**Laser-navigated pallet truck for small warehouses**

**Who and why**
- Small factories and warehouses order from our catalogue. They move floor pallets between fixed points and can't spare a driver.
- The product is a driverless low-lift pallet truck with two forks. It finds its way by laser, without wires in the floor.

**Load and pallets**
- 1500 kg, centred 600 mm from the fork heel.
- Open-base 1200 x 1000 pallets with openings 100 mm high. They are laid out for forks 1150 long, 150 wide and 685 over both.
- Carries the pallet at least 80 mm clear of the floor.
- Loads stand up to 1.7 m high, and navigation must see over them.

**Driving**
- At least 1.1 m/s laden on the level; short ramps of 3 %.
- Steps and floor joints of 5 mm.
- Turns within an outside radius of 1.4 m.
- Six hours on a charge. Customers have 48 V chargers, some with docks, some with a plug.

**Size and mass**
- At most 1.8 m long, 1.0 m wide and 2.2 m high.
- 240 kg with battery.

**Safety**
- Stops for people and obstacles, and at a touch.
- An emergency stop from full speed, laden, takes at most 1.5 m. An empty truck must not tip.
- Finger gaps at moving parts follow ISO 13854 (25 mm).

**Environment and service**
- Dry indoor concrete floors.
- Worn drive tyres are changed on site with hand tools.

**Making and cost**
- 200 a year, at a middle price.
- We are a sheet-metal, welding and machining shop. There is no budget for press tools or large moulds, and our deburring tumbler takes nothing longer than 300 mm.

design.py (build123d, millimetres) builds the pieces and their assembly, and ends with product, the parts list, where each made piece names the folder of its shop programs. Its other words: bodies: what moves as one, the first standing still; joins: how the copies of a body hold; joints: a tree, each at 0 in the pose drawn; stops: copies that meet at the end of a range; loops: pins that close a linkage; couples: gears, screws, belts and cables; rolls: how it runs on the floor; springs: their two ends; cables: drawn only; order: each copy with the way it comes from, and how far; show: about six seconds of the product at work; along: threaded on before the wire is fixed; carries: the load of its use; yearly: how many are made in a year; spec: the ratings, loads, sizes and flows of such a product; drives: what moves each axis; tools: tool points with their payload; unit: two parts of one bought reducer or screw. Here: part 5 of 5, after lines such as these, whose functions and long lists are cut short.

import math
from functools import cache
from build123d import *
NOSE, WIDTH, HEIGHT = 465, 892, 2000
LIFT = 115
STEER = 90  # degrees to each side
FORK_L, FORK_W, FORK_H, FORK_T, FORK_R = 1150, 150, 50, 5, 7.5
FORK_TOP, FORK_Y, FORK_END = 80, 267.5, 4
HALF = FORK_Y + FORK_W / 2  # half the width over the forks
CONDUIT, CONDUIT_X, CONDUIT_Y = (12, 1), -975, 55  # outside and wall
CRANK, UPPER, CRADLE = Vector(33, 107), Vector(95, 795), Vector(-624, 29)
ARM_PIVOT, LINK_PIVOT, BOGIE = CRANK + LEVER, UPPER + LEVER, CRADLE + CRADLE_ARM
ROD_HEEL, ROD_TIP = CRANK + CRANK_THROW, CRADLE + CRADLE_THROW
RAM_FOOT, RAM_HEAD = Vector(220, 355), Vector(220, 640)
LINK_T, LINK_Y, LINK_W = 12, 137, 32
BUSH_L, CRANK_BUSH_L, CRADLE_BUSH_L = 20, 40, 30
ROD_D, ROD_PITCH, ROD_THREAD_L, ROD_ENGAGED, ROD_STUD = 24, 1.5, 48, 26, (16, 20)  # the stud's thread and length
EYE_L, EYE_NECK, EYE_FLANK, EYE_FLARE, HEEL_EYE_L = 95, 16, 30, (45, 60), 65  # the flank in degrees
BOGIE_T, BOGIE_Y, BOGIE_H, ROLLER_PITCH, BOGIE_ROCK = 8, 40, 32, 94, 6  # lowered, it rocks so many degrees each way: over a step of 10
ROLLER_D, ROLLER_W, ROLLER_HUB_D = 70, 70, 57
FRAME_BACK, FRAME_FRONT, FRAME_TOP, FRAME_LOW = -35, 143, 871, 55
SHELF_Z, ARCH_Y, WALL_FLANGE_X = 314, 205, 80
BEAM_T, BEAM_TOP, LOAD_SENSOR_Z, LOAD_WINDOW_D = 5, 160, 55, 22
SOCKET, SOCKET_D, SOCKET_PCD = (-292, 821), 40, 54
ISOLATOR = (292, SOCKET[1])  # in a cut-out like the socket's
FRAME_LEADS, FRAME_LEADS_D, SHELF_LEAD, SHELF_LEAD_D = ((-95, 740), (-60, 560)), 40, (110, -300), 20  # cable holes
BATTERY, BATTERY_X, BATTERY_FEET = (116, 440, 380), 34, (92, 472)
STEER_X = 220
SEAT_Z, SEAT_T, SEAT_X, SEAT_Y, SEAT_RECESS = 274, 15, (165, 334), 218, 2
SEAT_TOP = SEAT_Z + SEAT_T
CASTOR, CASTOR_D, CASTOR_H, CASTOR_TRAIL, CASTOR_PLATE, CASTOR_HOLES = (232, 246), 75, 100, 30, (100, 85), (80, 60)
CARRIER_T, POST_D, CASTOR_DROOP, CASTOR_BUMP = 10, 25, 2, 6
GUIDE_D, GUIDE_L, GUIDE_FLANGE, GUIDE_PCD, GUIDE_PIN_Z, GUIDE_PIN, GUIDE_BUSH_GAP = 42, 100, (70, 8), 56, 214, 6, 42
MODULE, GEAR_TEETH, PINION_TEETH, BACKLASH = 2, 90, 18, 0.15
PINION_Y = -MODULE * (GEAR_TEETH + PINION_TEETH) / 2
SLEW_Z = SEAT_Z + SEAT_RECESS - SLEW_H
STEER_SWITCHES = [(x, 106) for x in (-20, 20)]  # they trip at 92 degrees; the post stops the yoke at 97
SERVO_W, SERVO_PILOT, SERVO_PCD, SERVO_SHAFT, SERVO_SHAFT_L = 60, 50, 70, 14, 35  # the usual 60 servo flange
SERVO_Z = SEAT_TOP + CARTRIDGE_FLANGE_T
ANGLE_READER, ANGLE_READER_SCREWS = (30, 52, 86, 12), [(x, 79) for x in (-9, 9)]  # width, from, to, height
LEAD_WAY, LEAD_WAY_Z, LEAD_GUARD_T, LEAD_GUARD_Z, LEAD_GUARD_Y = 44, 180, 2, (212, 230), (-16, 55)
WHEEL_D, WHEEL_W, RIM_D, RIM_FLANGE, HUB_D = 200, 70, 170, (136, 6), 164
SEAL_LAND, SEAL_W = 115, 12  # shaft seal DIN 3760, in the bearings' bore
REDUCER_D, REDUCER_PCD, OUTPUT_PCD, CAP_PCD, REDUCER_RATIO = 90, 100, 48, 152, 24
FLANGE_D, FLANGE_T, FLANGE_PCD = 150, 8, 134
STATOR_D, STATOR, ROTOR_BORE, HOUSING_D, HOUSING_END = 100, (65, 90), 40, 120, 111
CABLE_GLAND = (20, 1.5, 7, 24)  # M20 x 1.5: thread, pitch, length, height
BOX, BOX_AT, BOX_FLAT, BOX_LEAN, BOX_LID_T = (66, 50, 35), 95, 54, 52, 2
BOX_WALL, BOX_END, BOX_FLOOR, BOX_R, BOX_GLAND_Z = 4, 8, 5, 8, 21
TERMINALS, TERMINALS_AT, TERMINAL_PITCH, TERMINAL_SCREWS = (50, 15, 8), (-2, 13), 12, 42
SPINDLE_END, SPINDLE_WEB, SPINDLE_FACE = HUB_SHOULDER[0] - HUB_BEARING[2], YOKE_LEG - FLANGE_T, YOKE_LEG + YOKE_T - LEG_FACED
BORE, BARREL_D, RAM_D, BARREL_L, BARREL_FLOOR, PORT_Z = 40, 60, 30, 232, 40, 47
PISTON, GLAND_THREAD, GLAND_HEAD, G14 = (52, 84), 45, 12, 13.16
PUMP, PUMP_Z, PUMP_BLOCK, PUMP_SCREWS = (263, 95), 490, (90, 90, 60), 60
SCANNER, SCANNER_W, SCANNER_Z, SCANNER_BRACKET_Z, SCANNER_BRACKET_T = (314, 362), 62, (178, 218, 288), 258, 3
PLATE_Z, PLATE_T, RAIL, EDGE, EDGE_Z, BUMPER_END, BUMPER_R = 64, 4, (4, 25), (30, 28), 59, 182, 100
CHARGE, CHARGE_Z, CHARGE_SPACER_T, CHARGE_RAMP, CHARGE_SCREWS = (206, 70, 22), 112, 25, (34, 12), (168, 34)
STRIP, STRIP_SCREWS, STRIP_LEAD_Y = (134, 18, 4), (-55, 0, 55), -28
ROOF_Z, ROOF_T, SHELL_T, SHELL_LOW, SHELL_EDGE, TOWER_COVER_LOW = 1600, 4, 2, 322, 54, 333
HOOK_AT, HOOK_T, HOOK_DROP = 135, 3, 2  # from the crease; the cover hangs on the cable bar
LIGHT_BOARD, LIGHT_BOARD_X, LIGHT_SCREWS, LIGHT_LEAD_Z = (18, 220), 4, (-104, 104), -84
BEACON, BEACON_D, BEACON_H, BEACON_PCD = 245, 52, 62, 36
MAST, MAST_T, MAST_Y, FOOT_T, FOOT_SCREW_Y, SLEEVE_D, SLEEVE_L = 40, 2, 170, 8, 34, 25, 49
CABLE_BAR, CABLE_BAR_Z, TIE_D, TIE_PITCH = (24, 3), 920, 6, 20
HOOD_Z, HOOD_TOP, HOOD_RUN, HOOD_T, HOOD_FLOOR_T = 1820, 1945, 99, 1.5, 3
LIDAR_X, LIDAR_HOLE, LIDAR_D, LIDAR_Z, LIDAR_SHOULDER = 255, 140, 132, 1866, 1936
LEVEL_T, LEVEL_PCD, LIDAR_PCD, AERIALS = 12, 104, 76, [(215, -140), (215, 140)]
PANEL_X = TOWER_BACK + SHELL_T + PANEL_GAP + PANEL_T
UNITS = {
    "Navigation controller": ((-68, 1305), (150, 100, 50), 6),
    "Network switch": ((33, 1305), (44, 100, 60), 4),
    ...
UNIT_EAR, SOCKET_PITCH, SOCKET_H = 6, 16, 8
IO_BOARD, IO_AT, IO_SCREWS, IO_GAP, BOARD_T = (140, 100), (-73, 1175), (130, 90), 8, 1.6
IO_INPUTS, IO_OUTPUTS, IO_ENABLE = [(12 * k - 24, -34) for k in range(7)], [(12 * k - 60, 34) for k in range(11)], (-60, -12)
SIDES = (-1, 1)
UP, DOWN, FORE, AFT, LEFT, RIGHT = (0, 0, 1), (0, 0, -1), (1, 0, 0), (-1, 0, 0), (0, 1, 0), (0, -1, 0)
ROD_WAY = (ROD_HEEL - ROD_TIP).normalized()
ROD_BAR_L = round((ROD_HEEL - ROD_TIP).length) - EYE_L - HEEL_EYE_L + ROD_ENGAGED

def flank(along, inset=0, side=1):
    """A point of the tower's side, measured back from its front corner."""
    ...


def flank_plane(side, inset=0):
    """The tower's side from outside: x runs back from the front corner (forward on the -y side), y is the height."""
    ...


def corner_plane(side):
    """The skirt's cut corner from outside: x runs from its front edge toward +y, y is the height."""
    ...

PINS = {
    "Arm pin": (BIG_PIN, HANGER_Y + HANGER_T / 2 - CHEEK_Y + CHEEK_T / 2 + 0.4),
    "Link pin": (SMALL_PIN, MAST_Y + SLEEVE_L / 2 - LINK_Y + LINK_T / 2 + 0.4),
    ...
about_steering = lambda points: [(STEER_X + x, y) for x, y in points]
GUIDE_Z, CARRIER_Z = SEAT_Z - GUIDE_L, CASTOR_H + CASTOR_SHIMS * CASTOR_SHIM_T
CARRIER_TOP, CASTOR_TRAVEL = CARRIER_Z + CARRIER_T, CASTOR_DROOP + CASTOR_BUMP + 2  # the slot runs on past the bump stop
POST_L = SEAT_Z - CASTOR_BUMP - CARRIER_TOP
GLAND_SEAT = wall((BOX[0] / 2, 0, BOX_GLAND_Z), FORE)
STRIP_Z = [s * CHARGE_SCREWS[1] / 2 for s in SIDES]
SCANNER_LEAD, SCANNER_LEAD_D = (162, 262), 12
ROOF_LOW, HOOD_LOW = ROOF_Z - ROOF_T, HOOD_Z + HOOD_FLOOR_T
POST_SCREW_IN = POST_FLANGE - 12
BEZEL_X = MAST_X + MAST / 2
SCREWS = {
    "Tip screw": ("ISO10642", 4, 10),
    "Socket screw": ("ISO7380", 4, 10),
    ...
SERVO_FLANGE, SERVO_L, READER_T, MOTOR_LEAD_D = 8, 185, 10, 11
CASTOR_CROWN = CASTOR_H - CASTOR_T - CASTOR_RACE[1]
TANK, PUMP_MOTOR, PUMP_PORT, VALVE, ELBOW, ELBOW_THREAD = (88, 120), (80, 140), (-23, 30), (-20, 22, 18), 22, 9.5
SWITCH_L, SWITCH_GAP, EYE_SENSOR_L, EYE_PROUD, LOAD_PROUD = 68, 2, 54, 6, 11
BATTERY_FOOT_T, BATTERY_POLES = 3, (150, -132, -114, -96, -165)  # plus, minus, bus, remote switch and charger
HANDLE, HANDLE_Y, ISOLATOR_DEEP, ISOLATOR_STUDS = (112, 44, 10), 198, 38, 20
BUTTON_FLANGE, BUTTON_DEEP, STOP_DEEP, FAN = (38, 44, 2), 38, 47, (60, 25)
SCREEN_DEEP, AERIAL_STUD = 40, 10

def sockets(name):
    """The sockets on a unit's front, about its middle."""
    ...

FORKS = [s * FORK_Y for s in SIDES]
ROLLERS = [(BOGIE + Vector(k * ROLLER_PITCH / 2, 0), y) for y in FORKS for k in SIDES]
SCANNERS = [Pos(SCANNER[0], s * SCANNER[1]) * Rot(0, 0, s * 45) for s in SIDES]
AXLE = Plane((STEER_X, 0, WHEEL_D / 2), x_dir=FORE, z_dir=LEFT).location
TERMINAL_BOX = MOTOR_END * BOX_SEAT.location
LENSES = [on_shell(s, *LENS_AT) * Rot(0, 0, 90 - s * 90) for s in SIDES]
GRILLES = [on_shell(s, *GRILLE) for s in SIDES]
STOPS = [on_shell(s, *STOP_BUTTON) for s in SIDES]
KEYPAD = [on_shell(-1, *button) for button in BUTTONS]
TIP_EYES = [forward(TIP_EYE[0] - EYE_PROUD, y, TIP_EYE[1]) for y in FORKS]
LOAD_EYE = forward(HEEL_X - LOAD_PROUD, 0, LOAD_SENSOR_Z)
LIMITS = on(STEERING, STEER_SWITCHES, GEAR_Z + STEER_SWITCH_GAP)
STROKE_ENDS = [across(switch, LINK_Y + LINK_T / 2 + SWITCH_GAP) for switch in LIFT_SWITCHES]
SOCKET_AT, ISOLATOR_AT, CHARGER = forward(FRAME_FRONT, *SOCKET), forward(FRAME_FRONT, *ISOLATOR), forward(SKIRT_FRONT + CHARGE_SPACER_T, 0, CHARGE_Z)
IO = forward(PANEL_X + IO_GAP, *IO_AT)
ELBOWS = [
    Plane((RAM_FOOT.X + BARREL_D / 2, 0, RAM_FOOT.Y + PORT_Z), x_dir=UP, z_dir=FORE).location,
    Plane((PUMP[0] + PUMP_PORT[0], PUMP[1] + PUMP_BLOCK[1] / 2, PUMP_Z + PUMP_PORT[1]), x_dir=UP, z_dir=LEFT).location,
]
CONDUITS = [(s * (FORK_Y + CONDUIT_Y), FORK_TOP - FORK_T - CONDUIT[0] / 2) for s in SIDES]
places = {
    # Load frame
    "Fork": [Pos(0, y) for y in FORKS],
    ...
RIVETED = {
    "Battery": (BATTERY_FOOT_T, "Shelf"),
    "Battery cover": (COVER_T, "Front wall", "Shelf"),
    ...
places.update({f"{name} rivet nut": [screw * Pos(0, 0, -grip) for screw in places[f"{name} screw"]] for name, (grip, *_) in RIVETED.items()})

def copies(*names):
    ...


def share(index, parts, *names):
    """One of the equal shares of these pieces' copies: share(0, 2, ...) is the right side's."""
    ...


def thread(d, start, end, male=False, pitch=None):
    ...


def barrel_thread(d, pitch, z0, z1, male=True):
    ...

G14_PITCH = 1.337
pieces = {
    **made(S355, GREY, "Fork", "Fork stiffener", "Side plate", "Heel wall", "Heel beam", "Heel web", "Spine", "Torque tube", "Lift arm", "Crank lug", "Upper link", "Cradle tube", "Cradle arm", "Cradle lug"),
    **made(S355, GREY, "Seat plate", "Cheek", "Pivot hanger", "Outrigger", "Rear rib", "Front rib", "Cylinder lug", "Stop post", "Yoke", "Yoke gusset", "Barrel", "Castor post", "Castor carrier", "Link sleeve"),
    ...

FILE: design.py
pieces["Push rod"]["threads"] = barrel_thread(ROD_D, ROD_PITCH, ROD_BAR_L, ROD_BAR_L - ROD_THREAD_L) + barrel_thread(ROD_STUD[0], ROD_PITCH, -ROD_STUD[1], -3.5)
pieces["Rod eye"]["threads"] = [thread(ROD_STUD[0], (EYE_L, 0, 0), (EYE_L - ROD_STUD[1] - 2, 0, 0), pitch=ROD_PITCH)]
pieces["Heel eye"]["threads"] = [thread(ROD_D, (-HEEL_EYE_L, 0, 0), (ROD_ENGAGED + 6 - HEEL_EYE_L, 0, 0), pitch=ROD_PITCH)]
pieces["Gland"]["threads"] = barrel_thread(GLAND_THREAD, 1.5, BARREL_L - 16, BARREL_L - 3)
pieces["Barrel"]["threads"] = barrel_thread(GLAND_THREAD, 1.5, BARREL_L, BARREL_L - 15, False) + [thread(G14, (BARREL_D / 2, 0, PORT_Z), (BORE / 2, 0, PORT_Z), pitch=G14_PITCH)]
pieces["Seat plate"]["threads"] = [thread(12, (*p, SEAT_T), (*p, 0), pitch=1) for p in about_steering(STEER_SWITCHES)]
pieces["Terminal box"]["threads"] = [thread(CABLE_GLAND[0], GLAND_SEAT.origin, GLAND_SEAT.offset(-BOX_END).origin, pitch=CABLE_GLAND[1])]

HANDS = ("right", "left")
LOAD_FRAME = ("Fork", "Fork stiffener", "Conduit", "Side plate", "Heel wall", "Heel beam", "Heel web", "Shelf", "Front wall", "Spine")
bodies = {
    "chassis": copies("Seat plate"),
    "yoke": copies("Slewing inner ring", "Steering gear", "Gear screw", "Yoke", "Yoke gusset", "Lead guard", "Yoke dowel", "Yoke screw", "Spindle", "Motor housing", "Stator", "Encoder reader", "Reader screw", "Reducer case", "Reducer screw",
                   "Hub inner ring", "Hub spacer", "Motor outer ring", "Wave washer", "Brake", "Brake screw", "Flange screw", "Angle ring", "Angle ring screw",
                   "Terminal box", "Box screw", "Terminal board", "Terminal screw", "Terminal lid", "Lid screw", "Cable gland"),
    "pinion": copies("Servo shaft", "Pinion key", "Steering pinion", "Pinion inner ring", "Pinion circlip"),
    "wheel": copies("Wheel hub", "Wheel rim", "Drive tyre", "Hub cap", "Cap screw", "Output screw", "Reducer output", "Hub outer ring", "Hub seal"),
    "rotor": copies("Rotor shaft", "Rotor", "Encoder ring", "Motor inner ring", "Input key", "Brake key", "Brake disc", "Reducer input"),
    "barrel": copies("Barrel", "Gland", "Gland O-ring", "Wiper") + ["Elbow-1"],
    "ram": copies("Piston rod", "Piston seal", "Guide ring"),
    "crank": copies("Torque tube", "Crank bush", "Lift arm", "Arm bush", "Crank lug", "Heel pin", "Heel pin circlip"),
    "frame": copies(*LOAD_FRAME, "Tip bracket", "Tip screw", "Tip eye", "Load sensor", "Eye nut", "Charge socket", "Isolator", "Isolator knob", "Socket screw", "Socket nut", "Wall grommet", "Shelf grommet",
                    "Battery", "Battery screw", "Battery cover", "Battery cover screw", "Battery rivet nut", "Battery cover rivet nut",
                    "Crank shaft", "Crank washer", "Crank shim", "Crank circlip", "Upper shaft", "Upper shim", "Upper circlip", "Cradle pin", "Cradle set screw") + share(1, 2, "Cylinder pin", "Cylinder pin circlip"),
}
for k, hand in enumerate(HANDS):
    bodies[f"{hand} link"] = share(k, 2, "Upper link", "Link bush", "Link pin bush")
    bodies[f"{hand} rod"] = share(k, 2, "Rod eye", "Push rod", "Rod nut", "Heel eye", "Rod bush", "Grease nipple")
    bodies[f"{hand} cradle"] = share(k, 2, "Cradle tube", "Cradle bush", "Cradle arm", "Cradle lug", "Tip pin", "Tip pin circlip", "Bogie pin", "Bogie pin circlip")
    bodies[f"{hand} bogie"] = share(k, 2, "Bogie plate", "Bogie bush", "Roller axle", "Axle spring pin", "Roller shim", "Roller inner ring")
    bodies[f"{hand} castor post"] = share(k, 2, "Castor post", "Castor carrier", "Castor shim", "Castor plate", "Castor bolt")
    bodies[f"{hand} castor fork"] = share(k, 2, "Castor fork")
    bodies[f"{hand} castor wheel"] = share(k, 2, "Castor wheel")
for k in range(4):
    bodies[f"roller {k + 1}"] = share(k, 4, "Roller hub", "Roller tyre", "Roller outer ring")


def join(how, *pairs):
    """Joins each copy of the piece that has more to its copy of the other."""
    found = []
    for pair in pairs:
        many, few = sorted((copies(name) for name in pair), key=len, reverse=True)
        found += [[copy, few[k * len(few) // len(many)], how] for k, copy in enumerate(many)]
    return found


joins = [
    *join("weld", ("Fork stiffener", "Fork"), ("Conduit", "Fork"), ("Side plate", "Fork"), ("Heel wall", "Fork"), ("Heel wall", "Side plate"), ("Heel beam", "Heel wall"), ("Heel beam", "Fork"), ("Heel beam", "Side plate"),
          ("Heel web", "Heel beam"), ("Heel web", "Heel wall"), ("Shelf", "Heel wall"), ("Shelf", "Side plate"),
          ("Front wall", "Shelf"), ("Front wall", "Side plate"), ("Spine", "Front wall"), ("Spine", "Shelf")),
    *join("weld", ("Lift arm", "Torque tube"), ("Crank lug", "Torque tube"), ("Cradle arm", "Cradle tube"), ("Cradle lug", "Cradle tube"), ("Castor post", "Castor carrier"), ("Yoke gusset", "Yoke"), ("Lead guard", "Yoke")),
    *join("weld", *[(name, "Seat plate") for name in ("Cheek", "Pivot hanger", "Rear rib", "Front rib", "Stop post", "Gear guard", "Pinion guard")], ("Outrigger", "Cheek"), ("Cylinder lug", "Rear rib"), ("Cylinder lug", "Front rib")),
    *join("weld", *[(name, "Mast tube") for name in ("Mast foot", "Link sleeve", "Pump plate", "Cable bar", "Roof")], ("Tower shell", "Roof"), ("Cover hook", "Tower cover")),
    ["Switch plate-1", "Mast tube-2", "weld"],
    *join("weld", ("Deck", "Skirt"), ("Ear pad", "Skirt"), ("Ear pad", "Deck"), ("Bumper rail", "Bumper plate"), ("Hood front", "Hood floor"), ("Hood back", "Hood floor"), ("Hood crown", "Hood front"), ("Hood crown", "Hood back"), ("Hood crown", "Hood floor")),
    *[[f"{name}-{k + 1}", f"{hand.title()} ear-1", "weld"] for k, hand in enumerate(HANDS) for name in ("Scanner bracket", "Ear gusset")],
    # Bushes, spring pins and standoffs are sold oversize, and drawn as they sit
    *join("press", ("Crank bush", "Torque tube"), ("Arm bush", "Lift arm"), ("Link bush", "Upper link"), ("Link pin bush", "Upper link"), ("Cradle bush", "Cradle tube"), ("Bogie bush", "Bogie plate"), ("Guide bush", "Castor guide")),
    *[[bush, f"{eye}-{k + 1}", "press"] for k in range(2) for n, eye in enumerate(("Rod eye", "Heel eye")) for bush in share(2 * k + n, 4, "Rod bush")],
    *join("press", ("Axle spring pin", "Bogie plate"), ("Guide pin", "Castor guide"), ("Yoke dowel", "Steering gear"), ("Panel standoff", "Tower shell"), ("Board standoff", "Electronics plate")),
    *join("press", ("Roller outer ring", "Roller hub"), ("Hub outer ring", "Wheel hub"), ("Pinion inner ring", "Steering pinion"), ("Hub seal", "Wheel hub"), ("Motor inner ring", "Rotor shaft"), ("Wiper", "Gland")),
    *join("press", ("Piston seal", "Piston rod")),  # it is stretched into its groove, and grips the floor of it
    *[[nut, copies(*sheets)[k * len(copies(*sheets)) // len(places[f"{name} screw"])], "crimp"] for name, (_, *sheets) in RIVETED.items() for k, nut in enumerate(copies(f"{name} rivet nut"))],
    *join("snap", ("Crank circlip", "Crank shaft"), ("Upper circlip", "Upper shaft"), ("Pinion circlip", "Steering pinion"), *[(f"{name} circlip", name) for name in PINS]),
    *join("glue", ("Stator", "Motor housing"), ("Rotor", "Rotor shaft"), ("Encoder ring", "Rotor shaft"), ("Pinion outer ring", "Pinion cartridge")),  # with retaining compound
    *join("overmould", ("Roller tyre", "Roller hub"), ("Drive tyre", "Wheel rim")),
]

def point(pivot, y=0):
    return [pivot.X, y, pivot.Y]


def hinge(name, base, moves, at, axis=LEFT, **more):
    return {"name": name, "type": "hinge", "on": base, "moves": moves, "at": list(at), "axis": list(axis), **more}


def loop(a, b, pivot, y=0):
    return {"between": [a, b], "at": point(pivot, y), "axis": list(LEFT)}


CRADLE_SWING = {0: 0, 40: 17.5, 80: 36.2, LIFT: 55.9}  # the angle at each height
joints = [
    hinge("steering", "chassis", "yoke", (STEER_X, 0, SLEW_Z), UP, range=[-STEER, STEER]),
    hinge("pinion", "chassis", "pinion", (STEER_X, PINION_Y, SEAT_TOP), UP),
    hinge("traction", "yoke", "wheel", AXLE.position),
    hinge("rotor", "yoke", "rotor", (AXLE * Pos(0, 0, STATOR[0])).position),
    hinge("cylinder", "chassis", "barrel", point(RAM_FOOT)),
    {"name": "lift", "type": "slide", "on": "barrel", "moves": "ram", "at": [RAM_FOOT.X, 0, RAM_FOOT.Y + BARREL_L], "axis": list(UP), "range": [0, LIFT]},
    hinge("crank", "chassis", "crank", point(ARM_PIVOT)),
    hinge("frame", "crank", "frame", point(CRANK)),
]
loops = [loop("ram", "frame", RAM_HEAD)]
stops = [{"joint": "lift", "at": 0, "between": ["Piston rod-1", "Barrel-1"]}, {"joint": "lift", "at": LIFT, "between": ["Piston rod-1", "Gland-1"]}]
springs = []
for k, (s, hand) in enumerate(zip(SIDES, HANDS)):
    castor = [CASTOR[0], s * CASTOR[1]]
    joints += [
        hinge(f"{hand} link", "chassis", f"{hand} link", point(LINK_PIVOT, s * LINK_Y)),
        hinge(f"{hand} rod", "crank", f"{hand} rod", point(ROD_HEEL, s * FORK_Y)),
        hinge(f"{hand} cradle", "frame", f"{hand} cradle", point(CRADLE, s * FORK_Y)),
        hinge(f"{hand} bogie", f"{hand} cradle", f"{hand} bogie", point(BOGIE, s * FORK_Y), range=[-BOGIE_ROCK, CRADLE_SWING[LIFT] + BOGIE_ROCK], after={"lift": LIFT}, holds_by="load"),  # it swings freely, and the floor keeps it level; the range is what it turns over the stroke and over a step
        {"name": f"{hand} castor spring", "type": "slide", "on": "chassis", "moves": f"{hand} castor post", "at": [*castor, GUIDE_PIN_Z], "axis": list(UP), "range": [-CASTOR_DROOP, CASTOR_BUMP]},
        hinge(f"{hand} castor swivel", f"{hand} castor post", f"{hand} castor fork", (*castor, CASTOR_CROWN), UP),
        hinge(f"{hand} castor wheel", f"{hand} castor fork", f"{hand} castor wheel", places["Castor wheel"][k].position),
    ]
    loops += [loop(f"{hand} link", "frame", UPPER, s * LINK_Y), loop(f"{hand} rod", f"{hand} cradle", ROD_TIP, s * FORK_Y)]
    stops += [{"joint": f"{hand} castor spring", "at": end, "between": [f"Castor post-{k + 1}", stop]} for end, stop in ((-CASTOR_DROOP, f"Guide pin-{k + 1}"), (CASTOR_BUMP, "Seat plate-1"))]
    springs.append({"copy": f"Castor spring-{k + 1}", "from": [f"{hand} castor post", [*castor, CARRIER_TOP]], "to": ["chassis", [*castor, GUIDE_Z]]})
joints += [hinge(f"roller {k + 1}", f"{HANDS[k // 2]} bogie", f"roller {k + 1}", point(axle, y)) for k, (axle, y) in enumerate(ROLLERS)]


def put(what, way=None, travel=0, **more):
    """One step of the assembly: a piece's name stands for all its copies."""
    found = [c for item in ([what] if isinstance(what, str) else what) for c in (copies(item) if item in places else [item])]
    return {"put": found, **({"from": list(way), "travel": travel} if way else {}), **more}


def axial(what, travel=None, sign=1):
    """Steps that bring each copy in along its own z."""
    ways = {}
    for copy in put(what)["put"]:
        name, k = copy.rsplit("-", 1)
        way = tuple(round(sign * v, 4) + 0 for v in Plane(places[name][int(k) - 1]).z_dir)
        ways.setdefault((way, travel or SCREWS[name][2] + 3), []).append(copy)
    return [put(found, *key) for key, found in ways.items()]


def group(name, steps, way=None, travel=0, **more):
    return [{"group": name, "steps": steps}, put(f"@{name}", way, travel, **more)]


def pinned(name, which=None):
    """A headed pin, then its circlip."""
    pins, clips = (copies(n) if which is None else [f"{n}-{which + 1}"] for n in (name, f"{name} circlip"))
    return axial(pins, PINS[name][1] + 8) + axial(clips, 8)


def from_inside(what, side):
    """Between the mast tubes, then outward to the tower's side."""
    return put(what, path=[list(flank_plane(side).z_dir * -110), [180, 0, 0]])


def roller_steps(k):
    bearings = [[f"Roller outer ring-{n}", f"Roller inner ring-{n}"] for n in (2 * k + 1, 2 * k + 2)]
    # The tread is moulded on, not slid on
    return [put(f"Roller hub-{k + 1}"), put(f"Roller tyre-{k + 1}", LEFT, ROLLER_W + 2), *[step for rings in bearings for step in axial(rings, 16)],
            put(f"Roller axle-{k + 1}", LEFT, 90), *axial(share(k, 4, "Roller shim"), 12)]


def bogie_steps(k):
    first, second = share(k, 2, "Bogie plate")
    bushes = share(k, 2, "Bogie bush")
    return [put(first), put(bushes[0], LEFT, 10), *[step for n in (2 * k, 2 * k + 1) for step in group(f"roller {n + 1}", roller_steps(n), LEFT, 12)],
            put(second, LEFT, 12), put(bushes[1], LEFT, 10), put(share(k, 2, "Axle spring pin"), UP, 35)]


def cradle_steps(k):
    lugs, arms = share(k, 2, "Cradle lug"), share(k, 2, "Cradle arm")
    return [put(f"Cradle tube-{k + 1}"), put(lugs[0], RIGHT, 55), put(lugs[1], LEFT, 55), put(arms[0], RIGHT, 20), put(arms[1], LEFT, 20), *axial(share(k, 2, "Cradle bush"), CRADLE_BUSH_L + 2),
            *group(f"{HANDS[k]} bogie", bogie_steps(k), AFT, 120), *pinned("Bogie pin", k)]


def rod_steps(k):
    way = (ROD_WAY.X, 0, ROD_WAY.Y)
    return [put(f"Rod eye-{k + 1}"), put(f"Push rod-{k + 1}", way, ROD_STUD[1] + 3), put(f"Rod nut-{k + 1}", way, 42), put(f"Heel eye-{k + 1}", way, 32),
            *axial(share(k, 2, "Rod bush"), BUSH_L + 2), *axial(share(k, 2, "Grease nipple"), 8)]


def leg_steps(k):
    """With the heel pin and the cradle pin out, rod, cradle and bogie drop out of the fork as one."""
    return [*group(f"{HANDS[k]} rod", rod_steps(k), DOWN, 40), *group(f"{HANDS[k]} cradle", cradle_steps(k), DOWN, 50), *pinned("Tip pin", k)]


def castor_steps(k):
    guide = [put(f"Castor guide-{k + 1}"), *axial(share(k, 2, "Guide bush"), 42)]
    strut = [put(f"Castor carrier-{k + 1}"), put(f"Castor post-{k + 1}", UP, 10), put(f"Castor spring-{k + 1}", UP, POST_L + 5), *[put(shim, DOWN, 10) for shim in share(k, 2, "Castor shim")],
             put(share(k, 2, "Castor plate", "Castor fork", "Castor wheel"), DOWN, 10), *[put(share(k, 2, "Castor bolt")[n::2], path=[[0, 0, -18], [0, s * 40, 0]]) for n, s in enumerate(SIDES)]]
    return [*group(f"{HANDS[k]} guide", guide, DOWN, 20), *axial(share(k, 2, "Guide screw")), *group(f"{HANDS[k]} strut", strut, DOWN, 105), put(f"Guide pin-{k + 1}", FORE, 45)]


def ear_steps(k):
    ear = [put(f"{HANDS[k].title()} ear"), put(share(k, 2, "Scanner bracket", "Ear gusset"), DOWN, 10), put(f"Scanner-{k + 1}", DOWN, 35), *axial(share(k, 2, "Scanner screw"))]
    return [{"group": f"{HANDS[k]} ear", "steps": ear}, put(f"@{HANDS[k]} ear", corner_plane(SIDES[k]).z_dir, 20), *axial(share(k, 2, "Ear screw"))]


hub = [put("Wheel hub"), *axial(["Hub outer ring-1", "Hub inner ring-1"], 26), put("Hub spacer", LEFT, 50), *axial(["Hub outer ring-2", "Hub inner ring-2"], 31), put("Hub seal", LEFT, SEAL_W + 3)]
rim = [put("Wheel rim"), put("Drive tyre", LEFT, WHEEL_W + 2)]  # the tyre is cured on, not slid on
rotor = [put("Rotor shaft"), put("Rotor", RIGHT, 95), put("Encoder ring", RIGHT, 52), put(["Motor inner ring-1", "Motor outer ring-1"], RIGHT, 40), put(["Motor inner ring-2", "Motor outer ring-2"], LEFT, 36),
         put(["Input key", "Brake key"], FORE, 8)]
wheel = [put("Spindle"), put("Encoder reader", LEFT, 25), *axial("Reader screw"), *group("hub", hub, RIGHT, 66), put("Wave washer", LEFT, 35), *group("rotor", rotor, LEFT, 60), put(["Reducer case", "Reducer output", "Reducer input"], RIGHT, 60),
         *axial("Reducer screw"), put("Hub cap", RIGHT, 12), *axial("Output screw"), *group("rim", rim, RIGHT, 85), *axial("Cap screw")]
terminal_box = [put("Terminal box"), *axial("Terminal board", 35), *axial("Terminal screw"), *axial("Cable gland", 10)]
drive_unit = [
    put("Steering gear"), put(["Slewing inner ring", "Slewing outer ring"], UP, 8), *axial("Gear screw"), put("Angle ring", UP, 8), *axial("Angle ring screw"),
    put("Yoke dowel", DOWN, 12), *group("yoke weldment", [put("Yoke"), put("Yoke gusset", RIGHT, 20), put("Lead guard", DOWN, 20)], DOWN, 12), *axial("Yoke screw"),
    *group("wheel", wheel, RIGHT, 95), *group("motor", [put("Motor housing"), put("Stator", RIGHT, 45)], LEFT, 80), *axial("Flange screw"), put(["Brake", "Brake disc"], LEFT, 25), *axial("Brake screw"),
    *group("terminal box", terminal_box, Plane(TERMINAL_BOX).z_dir, 20), *axial("Box screw"), *axial("Terminal lid", 10), *axial("Lid screw"),
]
# The pinion stands on the anvil, and each bearing is pressed on by its inner ring; the outer rings slide into the cartridge
cartridge = [put("Steering pinion"), put(["Pinion inner ring-1", "Pinion outer ring-1"], UP, 42), put("Pinion cartridge", UP, 42), put(["Pinion inner ring-2", "Pinion outer ring-2"], UP, 18), put("Pinion circlip", UP, 8)]
servo = [put(["Steering servo", "Servo shaft"]), *axial("Pinion key", 8)]
ram = [put("Piston rod"), put("Guide ring", DOWN, 45), put("Piston seal", DOWN, 28)]
gland = [put("Gland"), put("Gland O-ring", DOWN, 10), put("Wiper", UP, 8)]
cylinder = [put("Barrel"), *group("ram", ram, UP, BARREL_L), *group("gland", gland, UP, 110), *axial("Elbow-1", 10)]
tower = [
    put("Roof"), put("Mast tube", DOWN, 10), put("Mast foot", DOWN, 10), *axial("Link sleeve", SLEEVE_L), put(["Pump plate", "Cable bar"], FORE, 10), put("Switch plate", AFT, 10), put("Tower shell", AFT, 110), put("Panel standoff", AFT, 15),
    *axial([f"{name} rivet nut" for name in ("Tower cover", "Light", "Lens", "Button", "Bezel")] + share(0, 2, "Post rivet nut"), 18),
]
crank = [put("Torque tube"), put("Lift arm-1", RIGHT, 160), put("Lift arm-2", LEFT, 160), put(share(0, 2, "Crank lug"), RIGHT, 100), put(share(1, 2, "Crank lug"), LEFT, 100),
         *axial("Crank bush", CRANK_BUSH_L + 2), put("Arm bush", LEFT, 22)]
load_frame = [
    put("Heel wall"), put("Fork", DOWN, 20), put(["Fork stiffener", "Conduit"], DOWN, 45), *group("heel beam", [put("Heel beam"), put("Heel web", FORE, 30)], AFT, 20),
    put("Shelf", UP, 40), put("Spine", UP, 20), put("Front wall", FORE, 110),
    put("Side plate-1", RIGHT, 20), put("Side plate-2", LEFT, 20), put("Tip bracket", DOWN, 40), *axial("Tip screw"), put("Tip eye", FORE, 12), *axial(share(0, 3, "Eye nut") + share(1, 3, "Eye nut"), 48),
    put("Charge socket", FORE, 35), put(["Isolator", "Isolator knob"], FORE, ISOLATOR_DEEP + 3), *axial("Socket screw"), *axial("Socket nut", 8),
    *axial(["Battery rivet nut", "Battery cover rivet nut"], 21), put("Wall grommet", FORE, 8), put("Shelf grommet", UP, 8),
    *group("crank", crank, path=[[10, 0, 0], [0, 0, -170]]), put("Crank washer", DOWN, 100), put("Crank shaft", LEFT, 2 * HALF + 15), *axial("Crank shim", 8), *axial("Crank circlip", 8),
    *[step for k, hand in enumerate(HANDS) for step in group(f"{hand} leg", leg_steps(k), DOWN, 80)],
    put("Cradle pin-1", RIGHT, FORK_W + 2), put("Cradle pin-2", LEFT, FORK_W + 2), *axial("Cradle set screw"), *pinned("Heel pin"),
    *[step for k, hand in enumerate(HANDS) for step in group(f"{hand} link", [put(f"Upper link-{k + 1}"), put(share(k, 2, "Link bush", "Link pin bush"), LEFT, 14)], FORE, 80)],
    put("Upper shaft", LEFT, 2 * HALF + 15), *axial("Upper shim", 8), *axial("Upper circlip", 8), put("Load sensor", FORE, 26),
    put("Eye nut-5", path=[[-LOAD_PROUD - 1, 0, 0], [0, 0, -40]]), *axial("Eye nut-6", 42),
]
electronics = [put("Electronics plate"), put("Board standoff", AFT, 12), put(list(UNITS), FORE, 10), *axial("Unit screw"), put("IO board", FORE, 10), *axial("Board screw")]
hood = [put("Hood floor"), put("Hood crown", UP, 10), put("Hood front", FORE, 10), put("Hood back", AFT, 10), *axial(share(1, 2, "Post rivet nut"), 18), put("Aerial", DOWN, 12),
        *[put(f"Aerial nut-{k + 1}", path=[[0, 0, 12], [LIDAR_X - x, -y, 0], [0, 0, 120]]) for k, (x, y) in enumerate(AERIALS)], put("Levelling spacer", UP, 125), put("Levelling shim", UP, 95),
        *group("lidar", [put(["Lidar", "Lidar cap"]), put("Levelling plate", DOWN, 10), *axial("Lidar screw")], UP, 90), *axial("Levelling screw")]
base_cover = [put("Skirt"), put("Ear pad", UP, 10), put("Deck", UP, 10), *axial("Skirt grommet", 8), *ear_steps(0), *ear_steps(1), put("Charging spacer", FORE, 10), put("Charging block", FORE, 10), *axial("Charging screw"), *axial("Charging nut", 10), put("Contact strip", FORE, 10), *axial("Strip screw")]
bumper = [put("Bumper plate"), put("Bumper rail", DOWN, 10), put("Safety edge", DOWN, 40), *axial("Edge screw")]

order = [
    put("Seat plate"), put(["Gear guard", "Cheek", "Pivot hanger"], DOWN, 45), put("Pinion guard", DOWN, 45), put("Outrigger", DOWN, 10), put(["Rear rib", "Front rib", "Stop post"], UP, 70), put("Cylinder lug", UP, 55),
    *group("drive unit", drive_unit, DOWN, 230), *axial("Ring screw"), put("Angle reader", UP, 70), *axial("Angle reader screw"), *group("cartridge", cartridge, UP, 65), *group("servo", servo, UP, 40), *axial("Servo screw"),
    *axial("Steering limit switch", 60), *axial(share(0, 3, "Switch nut"), 16),
    *group("cylinder", cylinder, UP, 45), *pinned("Cylinder pin", 0),
    *group("tower", tower, UP, 380), put("Foot screw", path=[[0, 0, 45], [80, 0, 0]]), *axial("Shell screw"),
    put("Limit switch", path=[[0, -75, 0], [140, 0, 0]]), put(share(1, 3, "Switch nut"), path=[[0, -20, 0], [140, 0, 0]]), put(share(2, 3, "Switch nut"), path=[[0, 56, 0], [140, 0, 0]]),
    *group("pump", [put("Pump unit"), *axial("Elbow-2", 10)], path=[[0, 0, 200], [0, -25, 0], [150, 0, 0]]), *axial("Pump screw"),
    *group("load frame", load_frame, AFT, 180), put("Arm washer", DOWN, 45), *pinned("Arm pin"), put("Link washer", FORE, 45), *pinned("Link pin"), *pinned("Cylinder pin", 1), *castor_steps(0), *castor_steps(1),
    from_inside("Fan", -1), from_inside("Speaker", 1), *axial("Grille screw"), *[from_inside(share(k, 2, "Grille nut"), s) for k, s in enumerate(SIDES)], *axial(["Stop button", "Stop button head"], STOP_DEEP + 3),
    from_inside("Stop button nut-1", -1), from_inside("Stop button nut-2", 1), *axial(["Power button", "Push button"], BUTTON_DEEP + 3), *axial("Button screw"),
    *axial("Light board", 10), *axial("Light screw"), *axial("Lens", 10), *axial("Lens screw"), put("Beacon", UP, 10), *axial("Beacon screw"),
    *group("electronics", electronics, FORE, 170), *axial("Panel screw"), *group("screen", [put("Bezel"), put("Touch screen", AFT, 10), *axial("Screen screw")], FORE, 50), *axial("Bezel screw"),
    put(["Right post", "Left post"], UP, 10), *axial(share(0, 2, "Post screw")), *group("hood", hood, UP, 20), *axial(share(1, 2, "Post screw")),
    *group("base cover", base_cover, FORE, 230), *axial("Skirt screw"), *group("bumper", bumper, FORE, 260), put("Bumper screw", path=[[0, 0, 30], [150, 0, 0]]),
    put("Battery", AFT, 130), *axial("Battery screw"), put("Battery cover", AFT, 190), *axial("Battery cover screw"),
    *group("tower cover", [put("Tower cover"), put("Cover hook", AFT, 10)], path=[[0, 0, HOOK_DROP + 0.2], [180, 0, 0]]), *axial("Tower cover screw"),
]

# Electrics
# 48 V rail, 80 A: the battery (own fuse and protection) feeds the fuse block by two 16 mm2 leads, the plus through the isolator on the load frame's front; the frame is no conductor.
#   The power button latches the battery's remote switch: with it out, nothing draws current.
#   The fuse block feeds the main contactor (80 A, 16 mm2), the converter (10 A, 1.5 mm2) and the precharge relay (3 A, 0.5 mm2).
#   The charging strips (30 A, fuse 40 A, 6 mm2) reach it through the charge contactor, and are dead until the truck has docked. The charge socket goes to the battery's charging input.
# 48 V switched rail: the precharge relay fills the drives' capacitors through 22 ohm before the main contactor closes. Behind it the branch fuse block feeds
#   the traction drive (25 A, 60 A for 2 s; fuse 40 A, 2 x 6 mm2), the pump contactor (25 A; fuse 30 A, 2 x 4 mm2) and the steering drive (8 A, 20 A for 2 s; fuse 15 A, 2 x 1.5 mm2).
# 24 V rail, 10 A: the converter feeds controller, network switch, radio, safety controller, brake relay, I/O board, lidar, touch screen and the logic of both drives, each by a fused two-core lead.
# Traction drive: motor (3 x 4 mm2, through the steering bore to the studs of the terminal box). The encoder's lead goes the same way to the safety controller, which passes it on to the drive.
# Brake relay: the brake's two coils (24 V, 0.4 and 0.6 A, 4 x 0.25 mm2, through the steering bore), each behind two contacts in series. Two outputs of the safety controller hold the contacts in,
#   and it reads them back at every stop. The drive's brake output only asks for release: it can close the brake, but not keep it open.
# Steering drive: the servo's motor (3 x 1 mm2) and its absolute encoder, whose angle it gives to the safety controller.
# Pump contactor: the pump's motor (2 x 4 mm2). Its coil and the lowering valve are switched by the I/O board, but take their 24 V through the safety controller's lift enable contacts.
# Safety controller inputs: both stop buttons, both scanners, the safety edge, the wheel encoder and the angle encoder on the slewing ring, two channels each; both fork-tip eyes, tested in every cycle;
#   the servo's angle; the reset button. The scanners' fields are switched by the speed and by the angle at the wheel.
#   A scanner or a tip eye calls a stop by the motor, at 2 m/s2 at most; then the torque of both drives, the lift enable and the brake relay go off. The contactor stays in.
#   A stop button, the edge, more than 0.3 m/s forks first, more than 0.8 m/s2 sideways in a bend, or 2 degrees between any two of the three angles takes these off at once,
#   and drops the main contactor: driving, steering, lifting and lowering all stop.
#   The brake closes in two stages, also when the power fails. The first gives 3 x 24 / 0.1 = 720 N at the tyre: it stops the empty truck, whose rollers would lift at 970 N, in 0.5 s.
#   The second follows after 0.6 s and makes it 1920 N, 11 % of the laden weight: the laden truck stops in 1.1 m.
# I/O board inputs: two steering and two lift switches, the load sensor, two push buttons (three-core leads with 0 V and 24 V, behind a resetting fuse of their own).
# I/O board outputs: two light boards, beacon, fan, lowering valve, pump and charge contactors. CAN runs from the controller through the board to both drives and the battery.
# I/O board plugs: supply, CAN, inputs, lift enable, lift outputs and plain outputs each have a plug of their own kind.
#   The leads to the pump contactor, the lowering valve and the charge contactor each have a key of their own as well, at both ends. A TVS array at the CAN plugs guards the transceiver.
# Controller: touch screen and speaker. Network switch: controller, radio with two aerials, lidar.
# The leads are tied to the cable bar, the pump plate, the front wall, the shelf and the lead guard; the ties, their plugs and the edge trim of the posts' slots aren't drawn
BLACK, RED, POWER, SIGNAL = "black rubber", "red rubber", "#e07818 rubber", "grey rubber"
TRUNK_X, TRUNK_TOP = BEZEL_X - 6, CABLE_BAR_Z + 15
free_sockets = {name: [(PANEL_X + depth + SOCKET_H, y + dy, z + dz) for dy, dz in sockets(name)] for name, ((y, z), (_, _, depth), _) in UNITS.items()}
free_sockets.update({name: [tuple((IO * Pos(*p, BOARD_T)).position) for p in plugs] for name, plugs in (("inputs", IO_INPUTS), ("outputs", IO_OUTPUTS), ("lift enable", [IO_ENABLE]))})


def plug(name):
    """The last run of a lead, from the harness in front of the units into the next free socket."""
    x, y, z = free_sockets[name].pop(0)
    return [(TRUNK_X, y, z), (x, y, z)]


def run(body, d, route):
    """Points and directions along straight runs, bent at 3.5 diameters."""
    route = [Vector(p) for p in route]
    ways = [(b - a).normalized() for a, b in zip(route, route[1:])]
    found = [(route[0], ways[0])]
    for corner, before, after in zip(route[1:], ways, ways[1:]):
        reach = 3.5 * d * math.tan(math.radians(before.get_angle(after) / 2))
        found += [(corner - before * reach, before), (corner + after * reach, after)]
    found.append((route[-1], ways[-1]))
    kept = [found[0]]
    for p, way in found[1:]:
        if (p - kept[-1][0]).dot(way) > 1 or p is route[-1]:
            kept.append((p, way))
    return [[body, [round(v, 1) for v in p], [round(v, 3) for v in way]] for p, way in kept]


def lead(d, finish, *route, **moving):
    """A cable on the chassis; it may begin on a body that moves."""
    start = [p for body, points in moving.items() for p in run(body, d, points)]
    return {"d": d, "finish": finish, "through": start + run("chassis", d, route)}


def patch(d, finish, a, b):
    return lead(d, finish, *plug(a)[::-1], *plug(b))


def spot(place, *xyz):
    return tuple((place * Pos(*xyz)).position)


def hanging(d, finish, y, z, end, *on_frame):
    """From the load frame through its front wall, in a loop that takes up the lift."""
    return lead(d, finish, (TRUNK_X, y, z - 80 + LIFT / 2), (TRUNK_X, y, TRUNK_TOP), *end, frame=[*on_frame, (195, y, z), (195, y, z - 80)])


def twisting(d, finish, x, unit, *on_yoke):
    """From the wheel drive into the lead guard, where it is tied, and up the steering axis. From there it stands free as far as
    the cable bar, so the steering twists 700 mm of torsion cable: 130 degrees a metre."""
    bore = (x, 0, SLEW_Z + 5)
    free = run("chassis", d, [bore, (x, 0, 282), (x, -48, 310), (x, -48, 800), (TRUNK_X, x - 265, 880), (TRUNK_X, x - 265, TRUNK_TOP), *plug(unit)])
    return {"d": d, "finish": finish, "through": run("yoke", d, [*on_yoke, (x, 0, on_yoke[-1][2]), bore]) + [step for step in free if step[1][2] > 282]}


def through_leg(x):
    """From outside the yoke's leg up into the lead guard."""
    return [(x, 71, LEAD_WAY_Z + 8), (x, 71, LEAD_GUARD_Z[0] + 5)]


def phase(k):
    """From the winding's face through the window to a stud, and from there to the gland."""
    x, y, z = TERMINALS_AT[0] + k * TERMINAL_PITCH, TERMINALS_AT[1], BOX_GLAND_Z + 2 * k
    routes = [(8 * k, -1.5, -19), (8 * k, -7, -13.5), (8 * k, -7, 18), (x, y, 18)], [(x, y, z), (x, 0, z), (GLAND_MOUTH, 0, z)]
    return [{"d": 3.5, "finish": BLACK, "through": run("yoke", 3.5, [spot(TERMINAL_BOX, *p) for p in route])} for route in routes]


def round_mast(place, deep, side):
    """From a part on the tower's side, round the mast tube."""
    x, y, z = spot(place, 0, 0, -max(deep + 16, 55))
    onward = [(TRUNK_X, side * 120, z)]
    if z > 1360:  # behind the screen
        onward = [(256, side * 120, z), (256, side * 120, 1375), (TRUNK_X, side * 110, 1335)]
    if z < 930:  # over the upper link
        onward = [(x, y, 955), (TRUNK_X, side * 120, 955)]
    return [spot(place, 0, 0, -deep), (x, y, z), *onward]


def from_side(d, place, deep, side, unit):
    return lead(d, SIGNAL, *round_mast(place, deep, side), *plug(unit))


def hose():
    """From the cylinder over the pump's motor in an arch of 81 mm radius, which takes up the cylinder's swing."""
    start, end = (Vector(spot(elbow, ELBOW, 0, ELBOW - 2)) for elbow in ELBOWS)
    a, b = (Vector(p.X, p.Y, 660) for p in (start, end))
    middle, radius, way = (a + b) / 2, (b - a).length / 2, (b - a).normalized()
    arch = [(middle - way * radius * math.cos(t) + Vector(UP) * radius * math.sin(t), way * math.sin(t) + Vector(UP) * math.cos(t)) for t in (k * math.pi / 4 for k in range(5))]
    points = [("barrel", start, UP), ("barrel", start + Vector(UP) * 55, UP), *[("chassis", *p) for p in arch], ("chassis", end, DOWN)]
    return [[body, [round(v, 1) for v in p], [round(v, 3) for v in way]] for body, p, way in points]


def twin(cable):
    """A red and a black wire side by side."""
    return [{**cable, "finish": finish, "through": [[body, [x, round(y + s * 1.25, 2), round(z + s * 0.9, 1)], way] for body, (x, y, z), way in cable["through"]]} for s, finish in zip(SIDES, (RED, BLACK))]


def from_base(d, side, x, *route):
    """From under the deck up inside the shell, to the safety relay."""
    return lead(d, SIGNAL, *route, (*route[-1][:2], 303), (x, side * 202, 303), (x, side * 202, 770), (x, side * (x - 130), 770), (TRUNK_X, side * (x - 130), 830), (TRUNK_X, side * (x - 130), TRUNK_TOP), *plug("Safety relay"))


def from_hood(d, side, along, unit, *route):
    """Down a post, through the slots in its head and foot."""
    slot = flank(along, POST_SCREW_IN - 3, side)
    return lead(d, BLACK, *route, (*slot, route[-1][2]), (*slot, ROOF_LOW - 40), (250, side * (along + 20), 1470), (250, side * (along + 20), 1385), (TRUNK_X, side * (along + 20), 1345), *plug(unit))


def tip_lead(k, *onward):
    """Through the fork's conduit."""
    tail = spot(TIP_EYES[k], 0, 0, EYE_SENSOR_L)
    return [tail, (tail[0] + 20, *tail[1:]), (CONDUIT_X - 12, *CONDUITS[k]), (SHELF_LEAD[0], *CONDUITS[k]), *onward]


def over_shelf(shift):
    (x, y), (hole, z) = SHELF_LEAD, FRAME_LEADS[1]
    return [(x, y + shift, 292), (x, y + shift, z), (x, hole + shift - 5, z)]


PLUS, MINUS, BUS, REMOTE, CHARGING = [(BATTERY_X - 20, y, SHELF_Z + BATTERY[2] + SOCKET_H) for y in BATTERY_POLES]
STUDS = [spot(ISOLATOR_AT, s * ISOLATOR_STUDS / 2, 0, -ISOLATOR_DEEP) for s in SIDES]
(POWER_Y, POWER_Z), (SENSOR_Y, SENSOR_Z) = FRAME_LEADS
GLAND_MOUTH = BOX[0] / 2 - CABLE_GLAND[2]
OVER_AXLE = (BOX_FLAT + BOX_GLAND_Z) * math.tan(math.radians(BOX_LEAN))  # where the gland's axis passes over the axle
cables = [
    {"d": 13.5, "finish": BLACK, "through": hose()},  # hose assembly EN 857 2SC DN6, 2 x G1/4 swivel, 610 mm, 400 bar, least radius 75; drawn without its fittings
    {"d": 9, "finish": RED, "through": run("frame", 9, [PLUS, (*PLUS[:2], ISOLATOR[1]), (PLUS[0], *STUDS[1][1:]), STUDS[1]])},
    hanging(9, RED, POWER_Y + 8, POWER_Z, plug("Fuse block"), STUDS[0], (45, *STUDS[0][1:]), (45, POWER_Y + 8, ISOLATOR[1]), (45, POWER_Y + 8, POWER_Z)),
    *[hanging(d, finish, POWER_Y + shift, POWER_Z, end, pole, (*pole[:2], POWER_Z), (100, POWER_Y + shift, POWER_Z))
      for pole, d, finish, shift, end in ((MINUS, 9, BLACK, -12, plug("Fuse block")), (BUS, 5, SIGNAL, -4.5, plug("outputs")), (REMOTE, 4, SIGNAL, 0.5, round_mast(KEYPAD[0], BUTTON_DEEP, -1)[::-1]))],
    {"d": 12.5, "finish": POWER, "through": run("frame", 12.5, [spot(SOCKET_AT, 0, 0, -30), (CHARGING[0], *SOCKET), (*CHARGING[:2], SOCKET[1]), CHARGING])},
    *[lead(7, finish, spot(CHARGER, STRIP_LEAD_Y, z, CHARGE[2]), spot(CHARGER, STRIP_LEAD_Y, z, -5), (375, y, low), (375, y, 301), (TRUNK_X, y, 301), (TRUNK_X, y, TRUNK_TOP), *plug("Charge contactor"))
      for finish, z, y, low in zip((BLACK, RED), STRIP_Z, (-72, -62), (95, 120))],
    patch(9, RED, "Fuse block", "Main contactor"),
    patch(9, RED, "Main contactor", "Branch fuse block"),
    patch(9, BLACK, "Fuse block", "Branch fuse block"),
    patch(12.5, POWER, "Fuse block", "Charge contactor"),
    patch(7, POWER, "Fuse block", "Converter"),
    patch(3, RED, "Fuse block", "Precharge relay"),
    patch(3, RED, "Precharge relay", "Branch fuse block"),
    patch(12.5, POWER, "Branch fuse block", "Traction drive"),
    patch(8, POWER, "Branch fuse block", "Steering drive"),
    patch(11, POWER, "Branch fuse block", "Pump contactor"),
    lead(11, POWER, (PUMP[0] + 15, PUMP[1], PUMP_Z + PUMP_BLOCK[2] + PUMP_MOTOR[1] + 10), (PUMP[0] + 15, PUMP[1], TRUNK_TOP), *plug("Pump contactor")),
    twisting(MOTOR_LEAD_D, POWER, STEER_X, "Traction drive", *[spot(TERMINAL_BOX, x, 0, BOX_GLAND_Z) for x in (GLAND_MOUTH, OVER_AXLE)]),
    *[wire for k in (-1, 0, 1) for wire in phase(k)],
    twisting(4, BLACK, STEER_X - 17, "Brake relay", spot(AXLE, -17, -47, HOUSING_END + 28), (STEER_X - 17, HOUSING_END + 28, LEAD_WAY_Z + 8), *through_leg(STEER_X - 17)),
    twisting(4, SIGNAL, STEER_X + 12, "Safety relay", spot(AXLE, 0, -37, SPINDLE_WEB + FLANGE_T / 2), (STEER_X, SPINDLE_WEB + FLANGE_T / 2, LEAD_WAY_Z + 9), *through_leg(STEER_X + 12)),
    lead(5, SIGNAL, *[(STEER_X, 62, SEAT_TOP + ANGLE_READER[3] + rise) for rise in (0, 25)], (200, 70, 365), (200, 70, 800), (TRUNK_X, 45, 860), (TRUNK_X, 45, TRUNK_TOP), *plug("Safety relay")),
    *[lead(d, finish, (STEER_X + SERVO_W / 2 + 14, PINION_Y + y, SERVO_Z + SERVO_L - 27), (TRUNK_X, PINION_Y + y, SERVO_Z + SERVO_L - 27), (TRUNK_X, PINION_Y + y, TRUNK_TOP), *plug("Steering drive"))
      for d, finish, y in ((7, POWER, -8), (5, SIGNAL, 8))],
    *[patch(5, RED, "Converter", unit) for unit in ("Navigation controller", "Network switch", "Radio", "Safety relay", "Brake relay", "outputs", "Traction drive", "Steering drive")],
    *[patch(4, SIGNAL, a, b) for a, b in (("Navigation controller", "outputs"), ("outputs", "Traction drive"), ("Traction drive", "Steering drive"), ("outputs", "Pump contactor"), ("Traction drive", "Brake relay"),
                                          ("Network switch", "Navigation controller"), ("Network switch", "Radio"))],
    *[patch(4, SIGNAL, "Safety relay", unit) for unit in ("Main contactor", "Precharge relay", "Brake relay", "lift enable", "Navigation controller")],
    *[patch(4, finish, "Safety relay", drive) for drive in ("Traction drive", "Steering drive") for finish in (BLACK, SIGNAL)],  # torque off, and the encoder's signal
    lead(4, SIGNAL, (PUMP[0] + VALVE[0], 40, PUMP_Z + VALVE[1] + 12.7), (PUMP[0] + VALVE[0], 40, 800), (TRUNK_X, 30, 860), (TRUNK_X, 30, TRUNK_TOP), *plug("outputs")),
    *[from_side(4, lens * Pos(LIGHT_BOARD_X, LIGHT_LEAD_Z), 0, s, "outputs") for lens, s in zip(LENSES, SIDES)],
    *[wire for s, grille, unit in zip(SIDES, GRILLES, ("outputs", "Navigation controller")) for wire in twin(from_side(1.6, grille, SHELL_T + FAN[1], s, unit))],
    lead(4, SIGNAL, (BEACON, 0, ROOF_LOW), (BEACON, 0, 1400), (TRUNK_X, 0, 1345), *plug("outputs")),
    patch(4, SIGNAL, "outputs", "Charge contactor"),
    *[lead(5, finish, (BEZEL_X - SCREEN_DEEP, y, 1430), (230, y, 1430), (230, y, 1385), (TRUNK_X, y, 1362), *plug(unit)) for finish, y, unit in ((BLACK, -70, "Navigation controller"), (RED, 60, "Converter"))],
    *[from_side(3, button, BUTTON_DEEP, -1, unit) for button, unit in zip(KEYPAD[1:], ("Safety relay", "inputs", "inputs"))],
    hanging(4, SIGNAL, SENSOR_Y - 10, SENSOR_Z, plug("Safety relay"), *tip_lead(0, *over_shelf(-5))),
    hanging(4, SIGNAL, SENSOR_Y - 5, SENSOR_Z, plug("Safety relay"), *tip_lead(1, (SHELF_LEAD[0], CONDUITS[1][0], 292), *over_shelf(0))),
    hanging(4, SIGNAL, SENSOR_Y, SENSOR_Z, plug("inputs"), spot(LOAD_EYE, 0, 0, EYE_SENSOR_L), (48, 0, LOAD_SENSOR_Z), (48, -90, LOAD_SENSOR_Z), (76, -125, LOAD_SENSOR_Z), (76, -125, 292), *over_shelf(5)),
    *[lead(4, SIGNAL, spot(switch, 0, 0, SWITCH_L), spot(switch, 0, 0, SWITCH_L + 20), (200, y, 375), (200, y, 800), (TRUNK_X, y - 40, 860), (TRUNK_X, y - 40, TRUNK_TOP), *plug("inputs")) for switch, y in zip(LIMITS, (100, 110))],
    *[lead(4, SIGNAL, spot(switch, 0, 0, SWITCH_L), spot(switch, 0, 0, SWITCH_L + 16), (x, 225, 925), (TRUNK_X, x - 130, 925), *plug("inputs")) for switch, x in zip(STROKE_ENDS, (220, 205))],
    *[from_side(5, stop, STOP_DEEP, s, "Safety relay") for stop, s in zip(STOPS, SIDES)],
    *[from_base(5, s, 235, spot(scanner, -SCANNER_W / 2, 0, SCANNER_LEAD[1]), spot(corner_plane(s).location, s * SCANNER_LEAD[0], SCANNER_LEAD[1], -25)) for scanner, s in zip(SCANNERS, SIDES)],
    from_base(4, -1, 222, (BUMPER_END, EDGE[0] / 2 - WIDTH / 2, EDGE_Z), (164, EDGE[0] / 2 - WIDTH / 2, EDGE_Z), (178, -320, EDGE_Z - 8)),
    *[from_hood(d, 1, along, unit, (LIDAR_X + x, 0, LIDAR_Z), (LIDAR_X + x, 0, 1840)) for d, along, unit, x in ((6, 76, "Network switch", 5), (5, 88, "Converter", -5))],
    *[from_hood(3, s, 102, "Radio", (*aerial, HOOD_Z + AERIAL_STUD), (*aerial, 1843)) for aerial, s in zip(AERIALS, SIDES)],
]

lifting = [{"move": {"lift": height, "right bogie": angle, "left bogie": angle}, "seconds": 0.6, "steady": True} for height, angle in CRADLE_SWING.items()]

product = {
    "name": "Laser-guided pallet truck",
    "yearly": 200,
    "pieces": pieces,
    "bodies": bodies,
    "joins": joins,
    "joints": joints,
    "stops": stops,
    "loops": loops,
    "springs": springs,
    "couples": [
        {"follows": "pinion", "drive": "steering", "ratio": -GEAR_TEETH / PINION_TEETH, "between": ["Steering pinion-1", "Steering gear-1"]},
        {"follows": "rotor", "drive": "traction", "ratio": REDUCER_RATIO, "between": ["Reducer input-1", "Reducer output-1"], "unit": True},
    ],
    "rolls": {
        "along": list(FORE),
        "wheels": [["traction", "Drive tyre-1"], *[[f"roller {k}", f"Roller tyre-{k}"] for k in range(1, 5)], *[[f"{hand} castor wheel", f"Castor wheel-{k + 1}"] for k, hand in enumerate(HANDS)]],
    },
    "drives": [
        {"joint": "traction", "by": ["Stator-1", "Rotor-1"], "rated": 53, "peak": 150, "speed": 750, "brake": True},
        {"joint": "steering", "by": ["Steering servo-1", "Servo shaft-1"], "rated": 100, "peak": 200, "speed": 90},
        # 143 bar on the 40 bore, which takes 650 W of the pump's 800; the relief valve's 160 bar sets the peak. No brake but the check valve holds the load, and its weight lowers it through the flow valve
        {"joint": "lift", "by": ["Barrel-1", "Piston rod-1"], "rated": 18000, "peak": 20000, "speed": 30, "brake": True},
    ],
    "tools": [{"on": f"Fork-{k + 1}", "at": [FRAME_BACK - 600, y, FORK_TOP], "payload_kg": 750} for k, y in enumerate(FORKS)],
    "carries": [{"on": copies("Fork"), "newtons": 14700}],
    "spec": {"size": [NOSE + FORK_L, WIDTH, HEIGHT], "grams": 240000, "volts": 48, "run_hours": 6, "loads": [{"in": name, "bar": 160} for name in copies("Barrel", "Gland")]},
    "cables": cables,
    "order": order,
    "show": [
        {"move": {"roll": -600}, "seconds": 1.2},
        *lifting[1:],
        {"move": {"roll": 0}, "seconds": 1.5},
        {"move": {"steering": STEER}, "seconds": 0.8},
        {"move": {"steering": -STEER}, "seconds": 1.2},
        {"move": {"steering": 0}, "seconds": 0.8},
        *lifting[-2::-1],
    ],
}
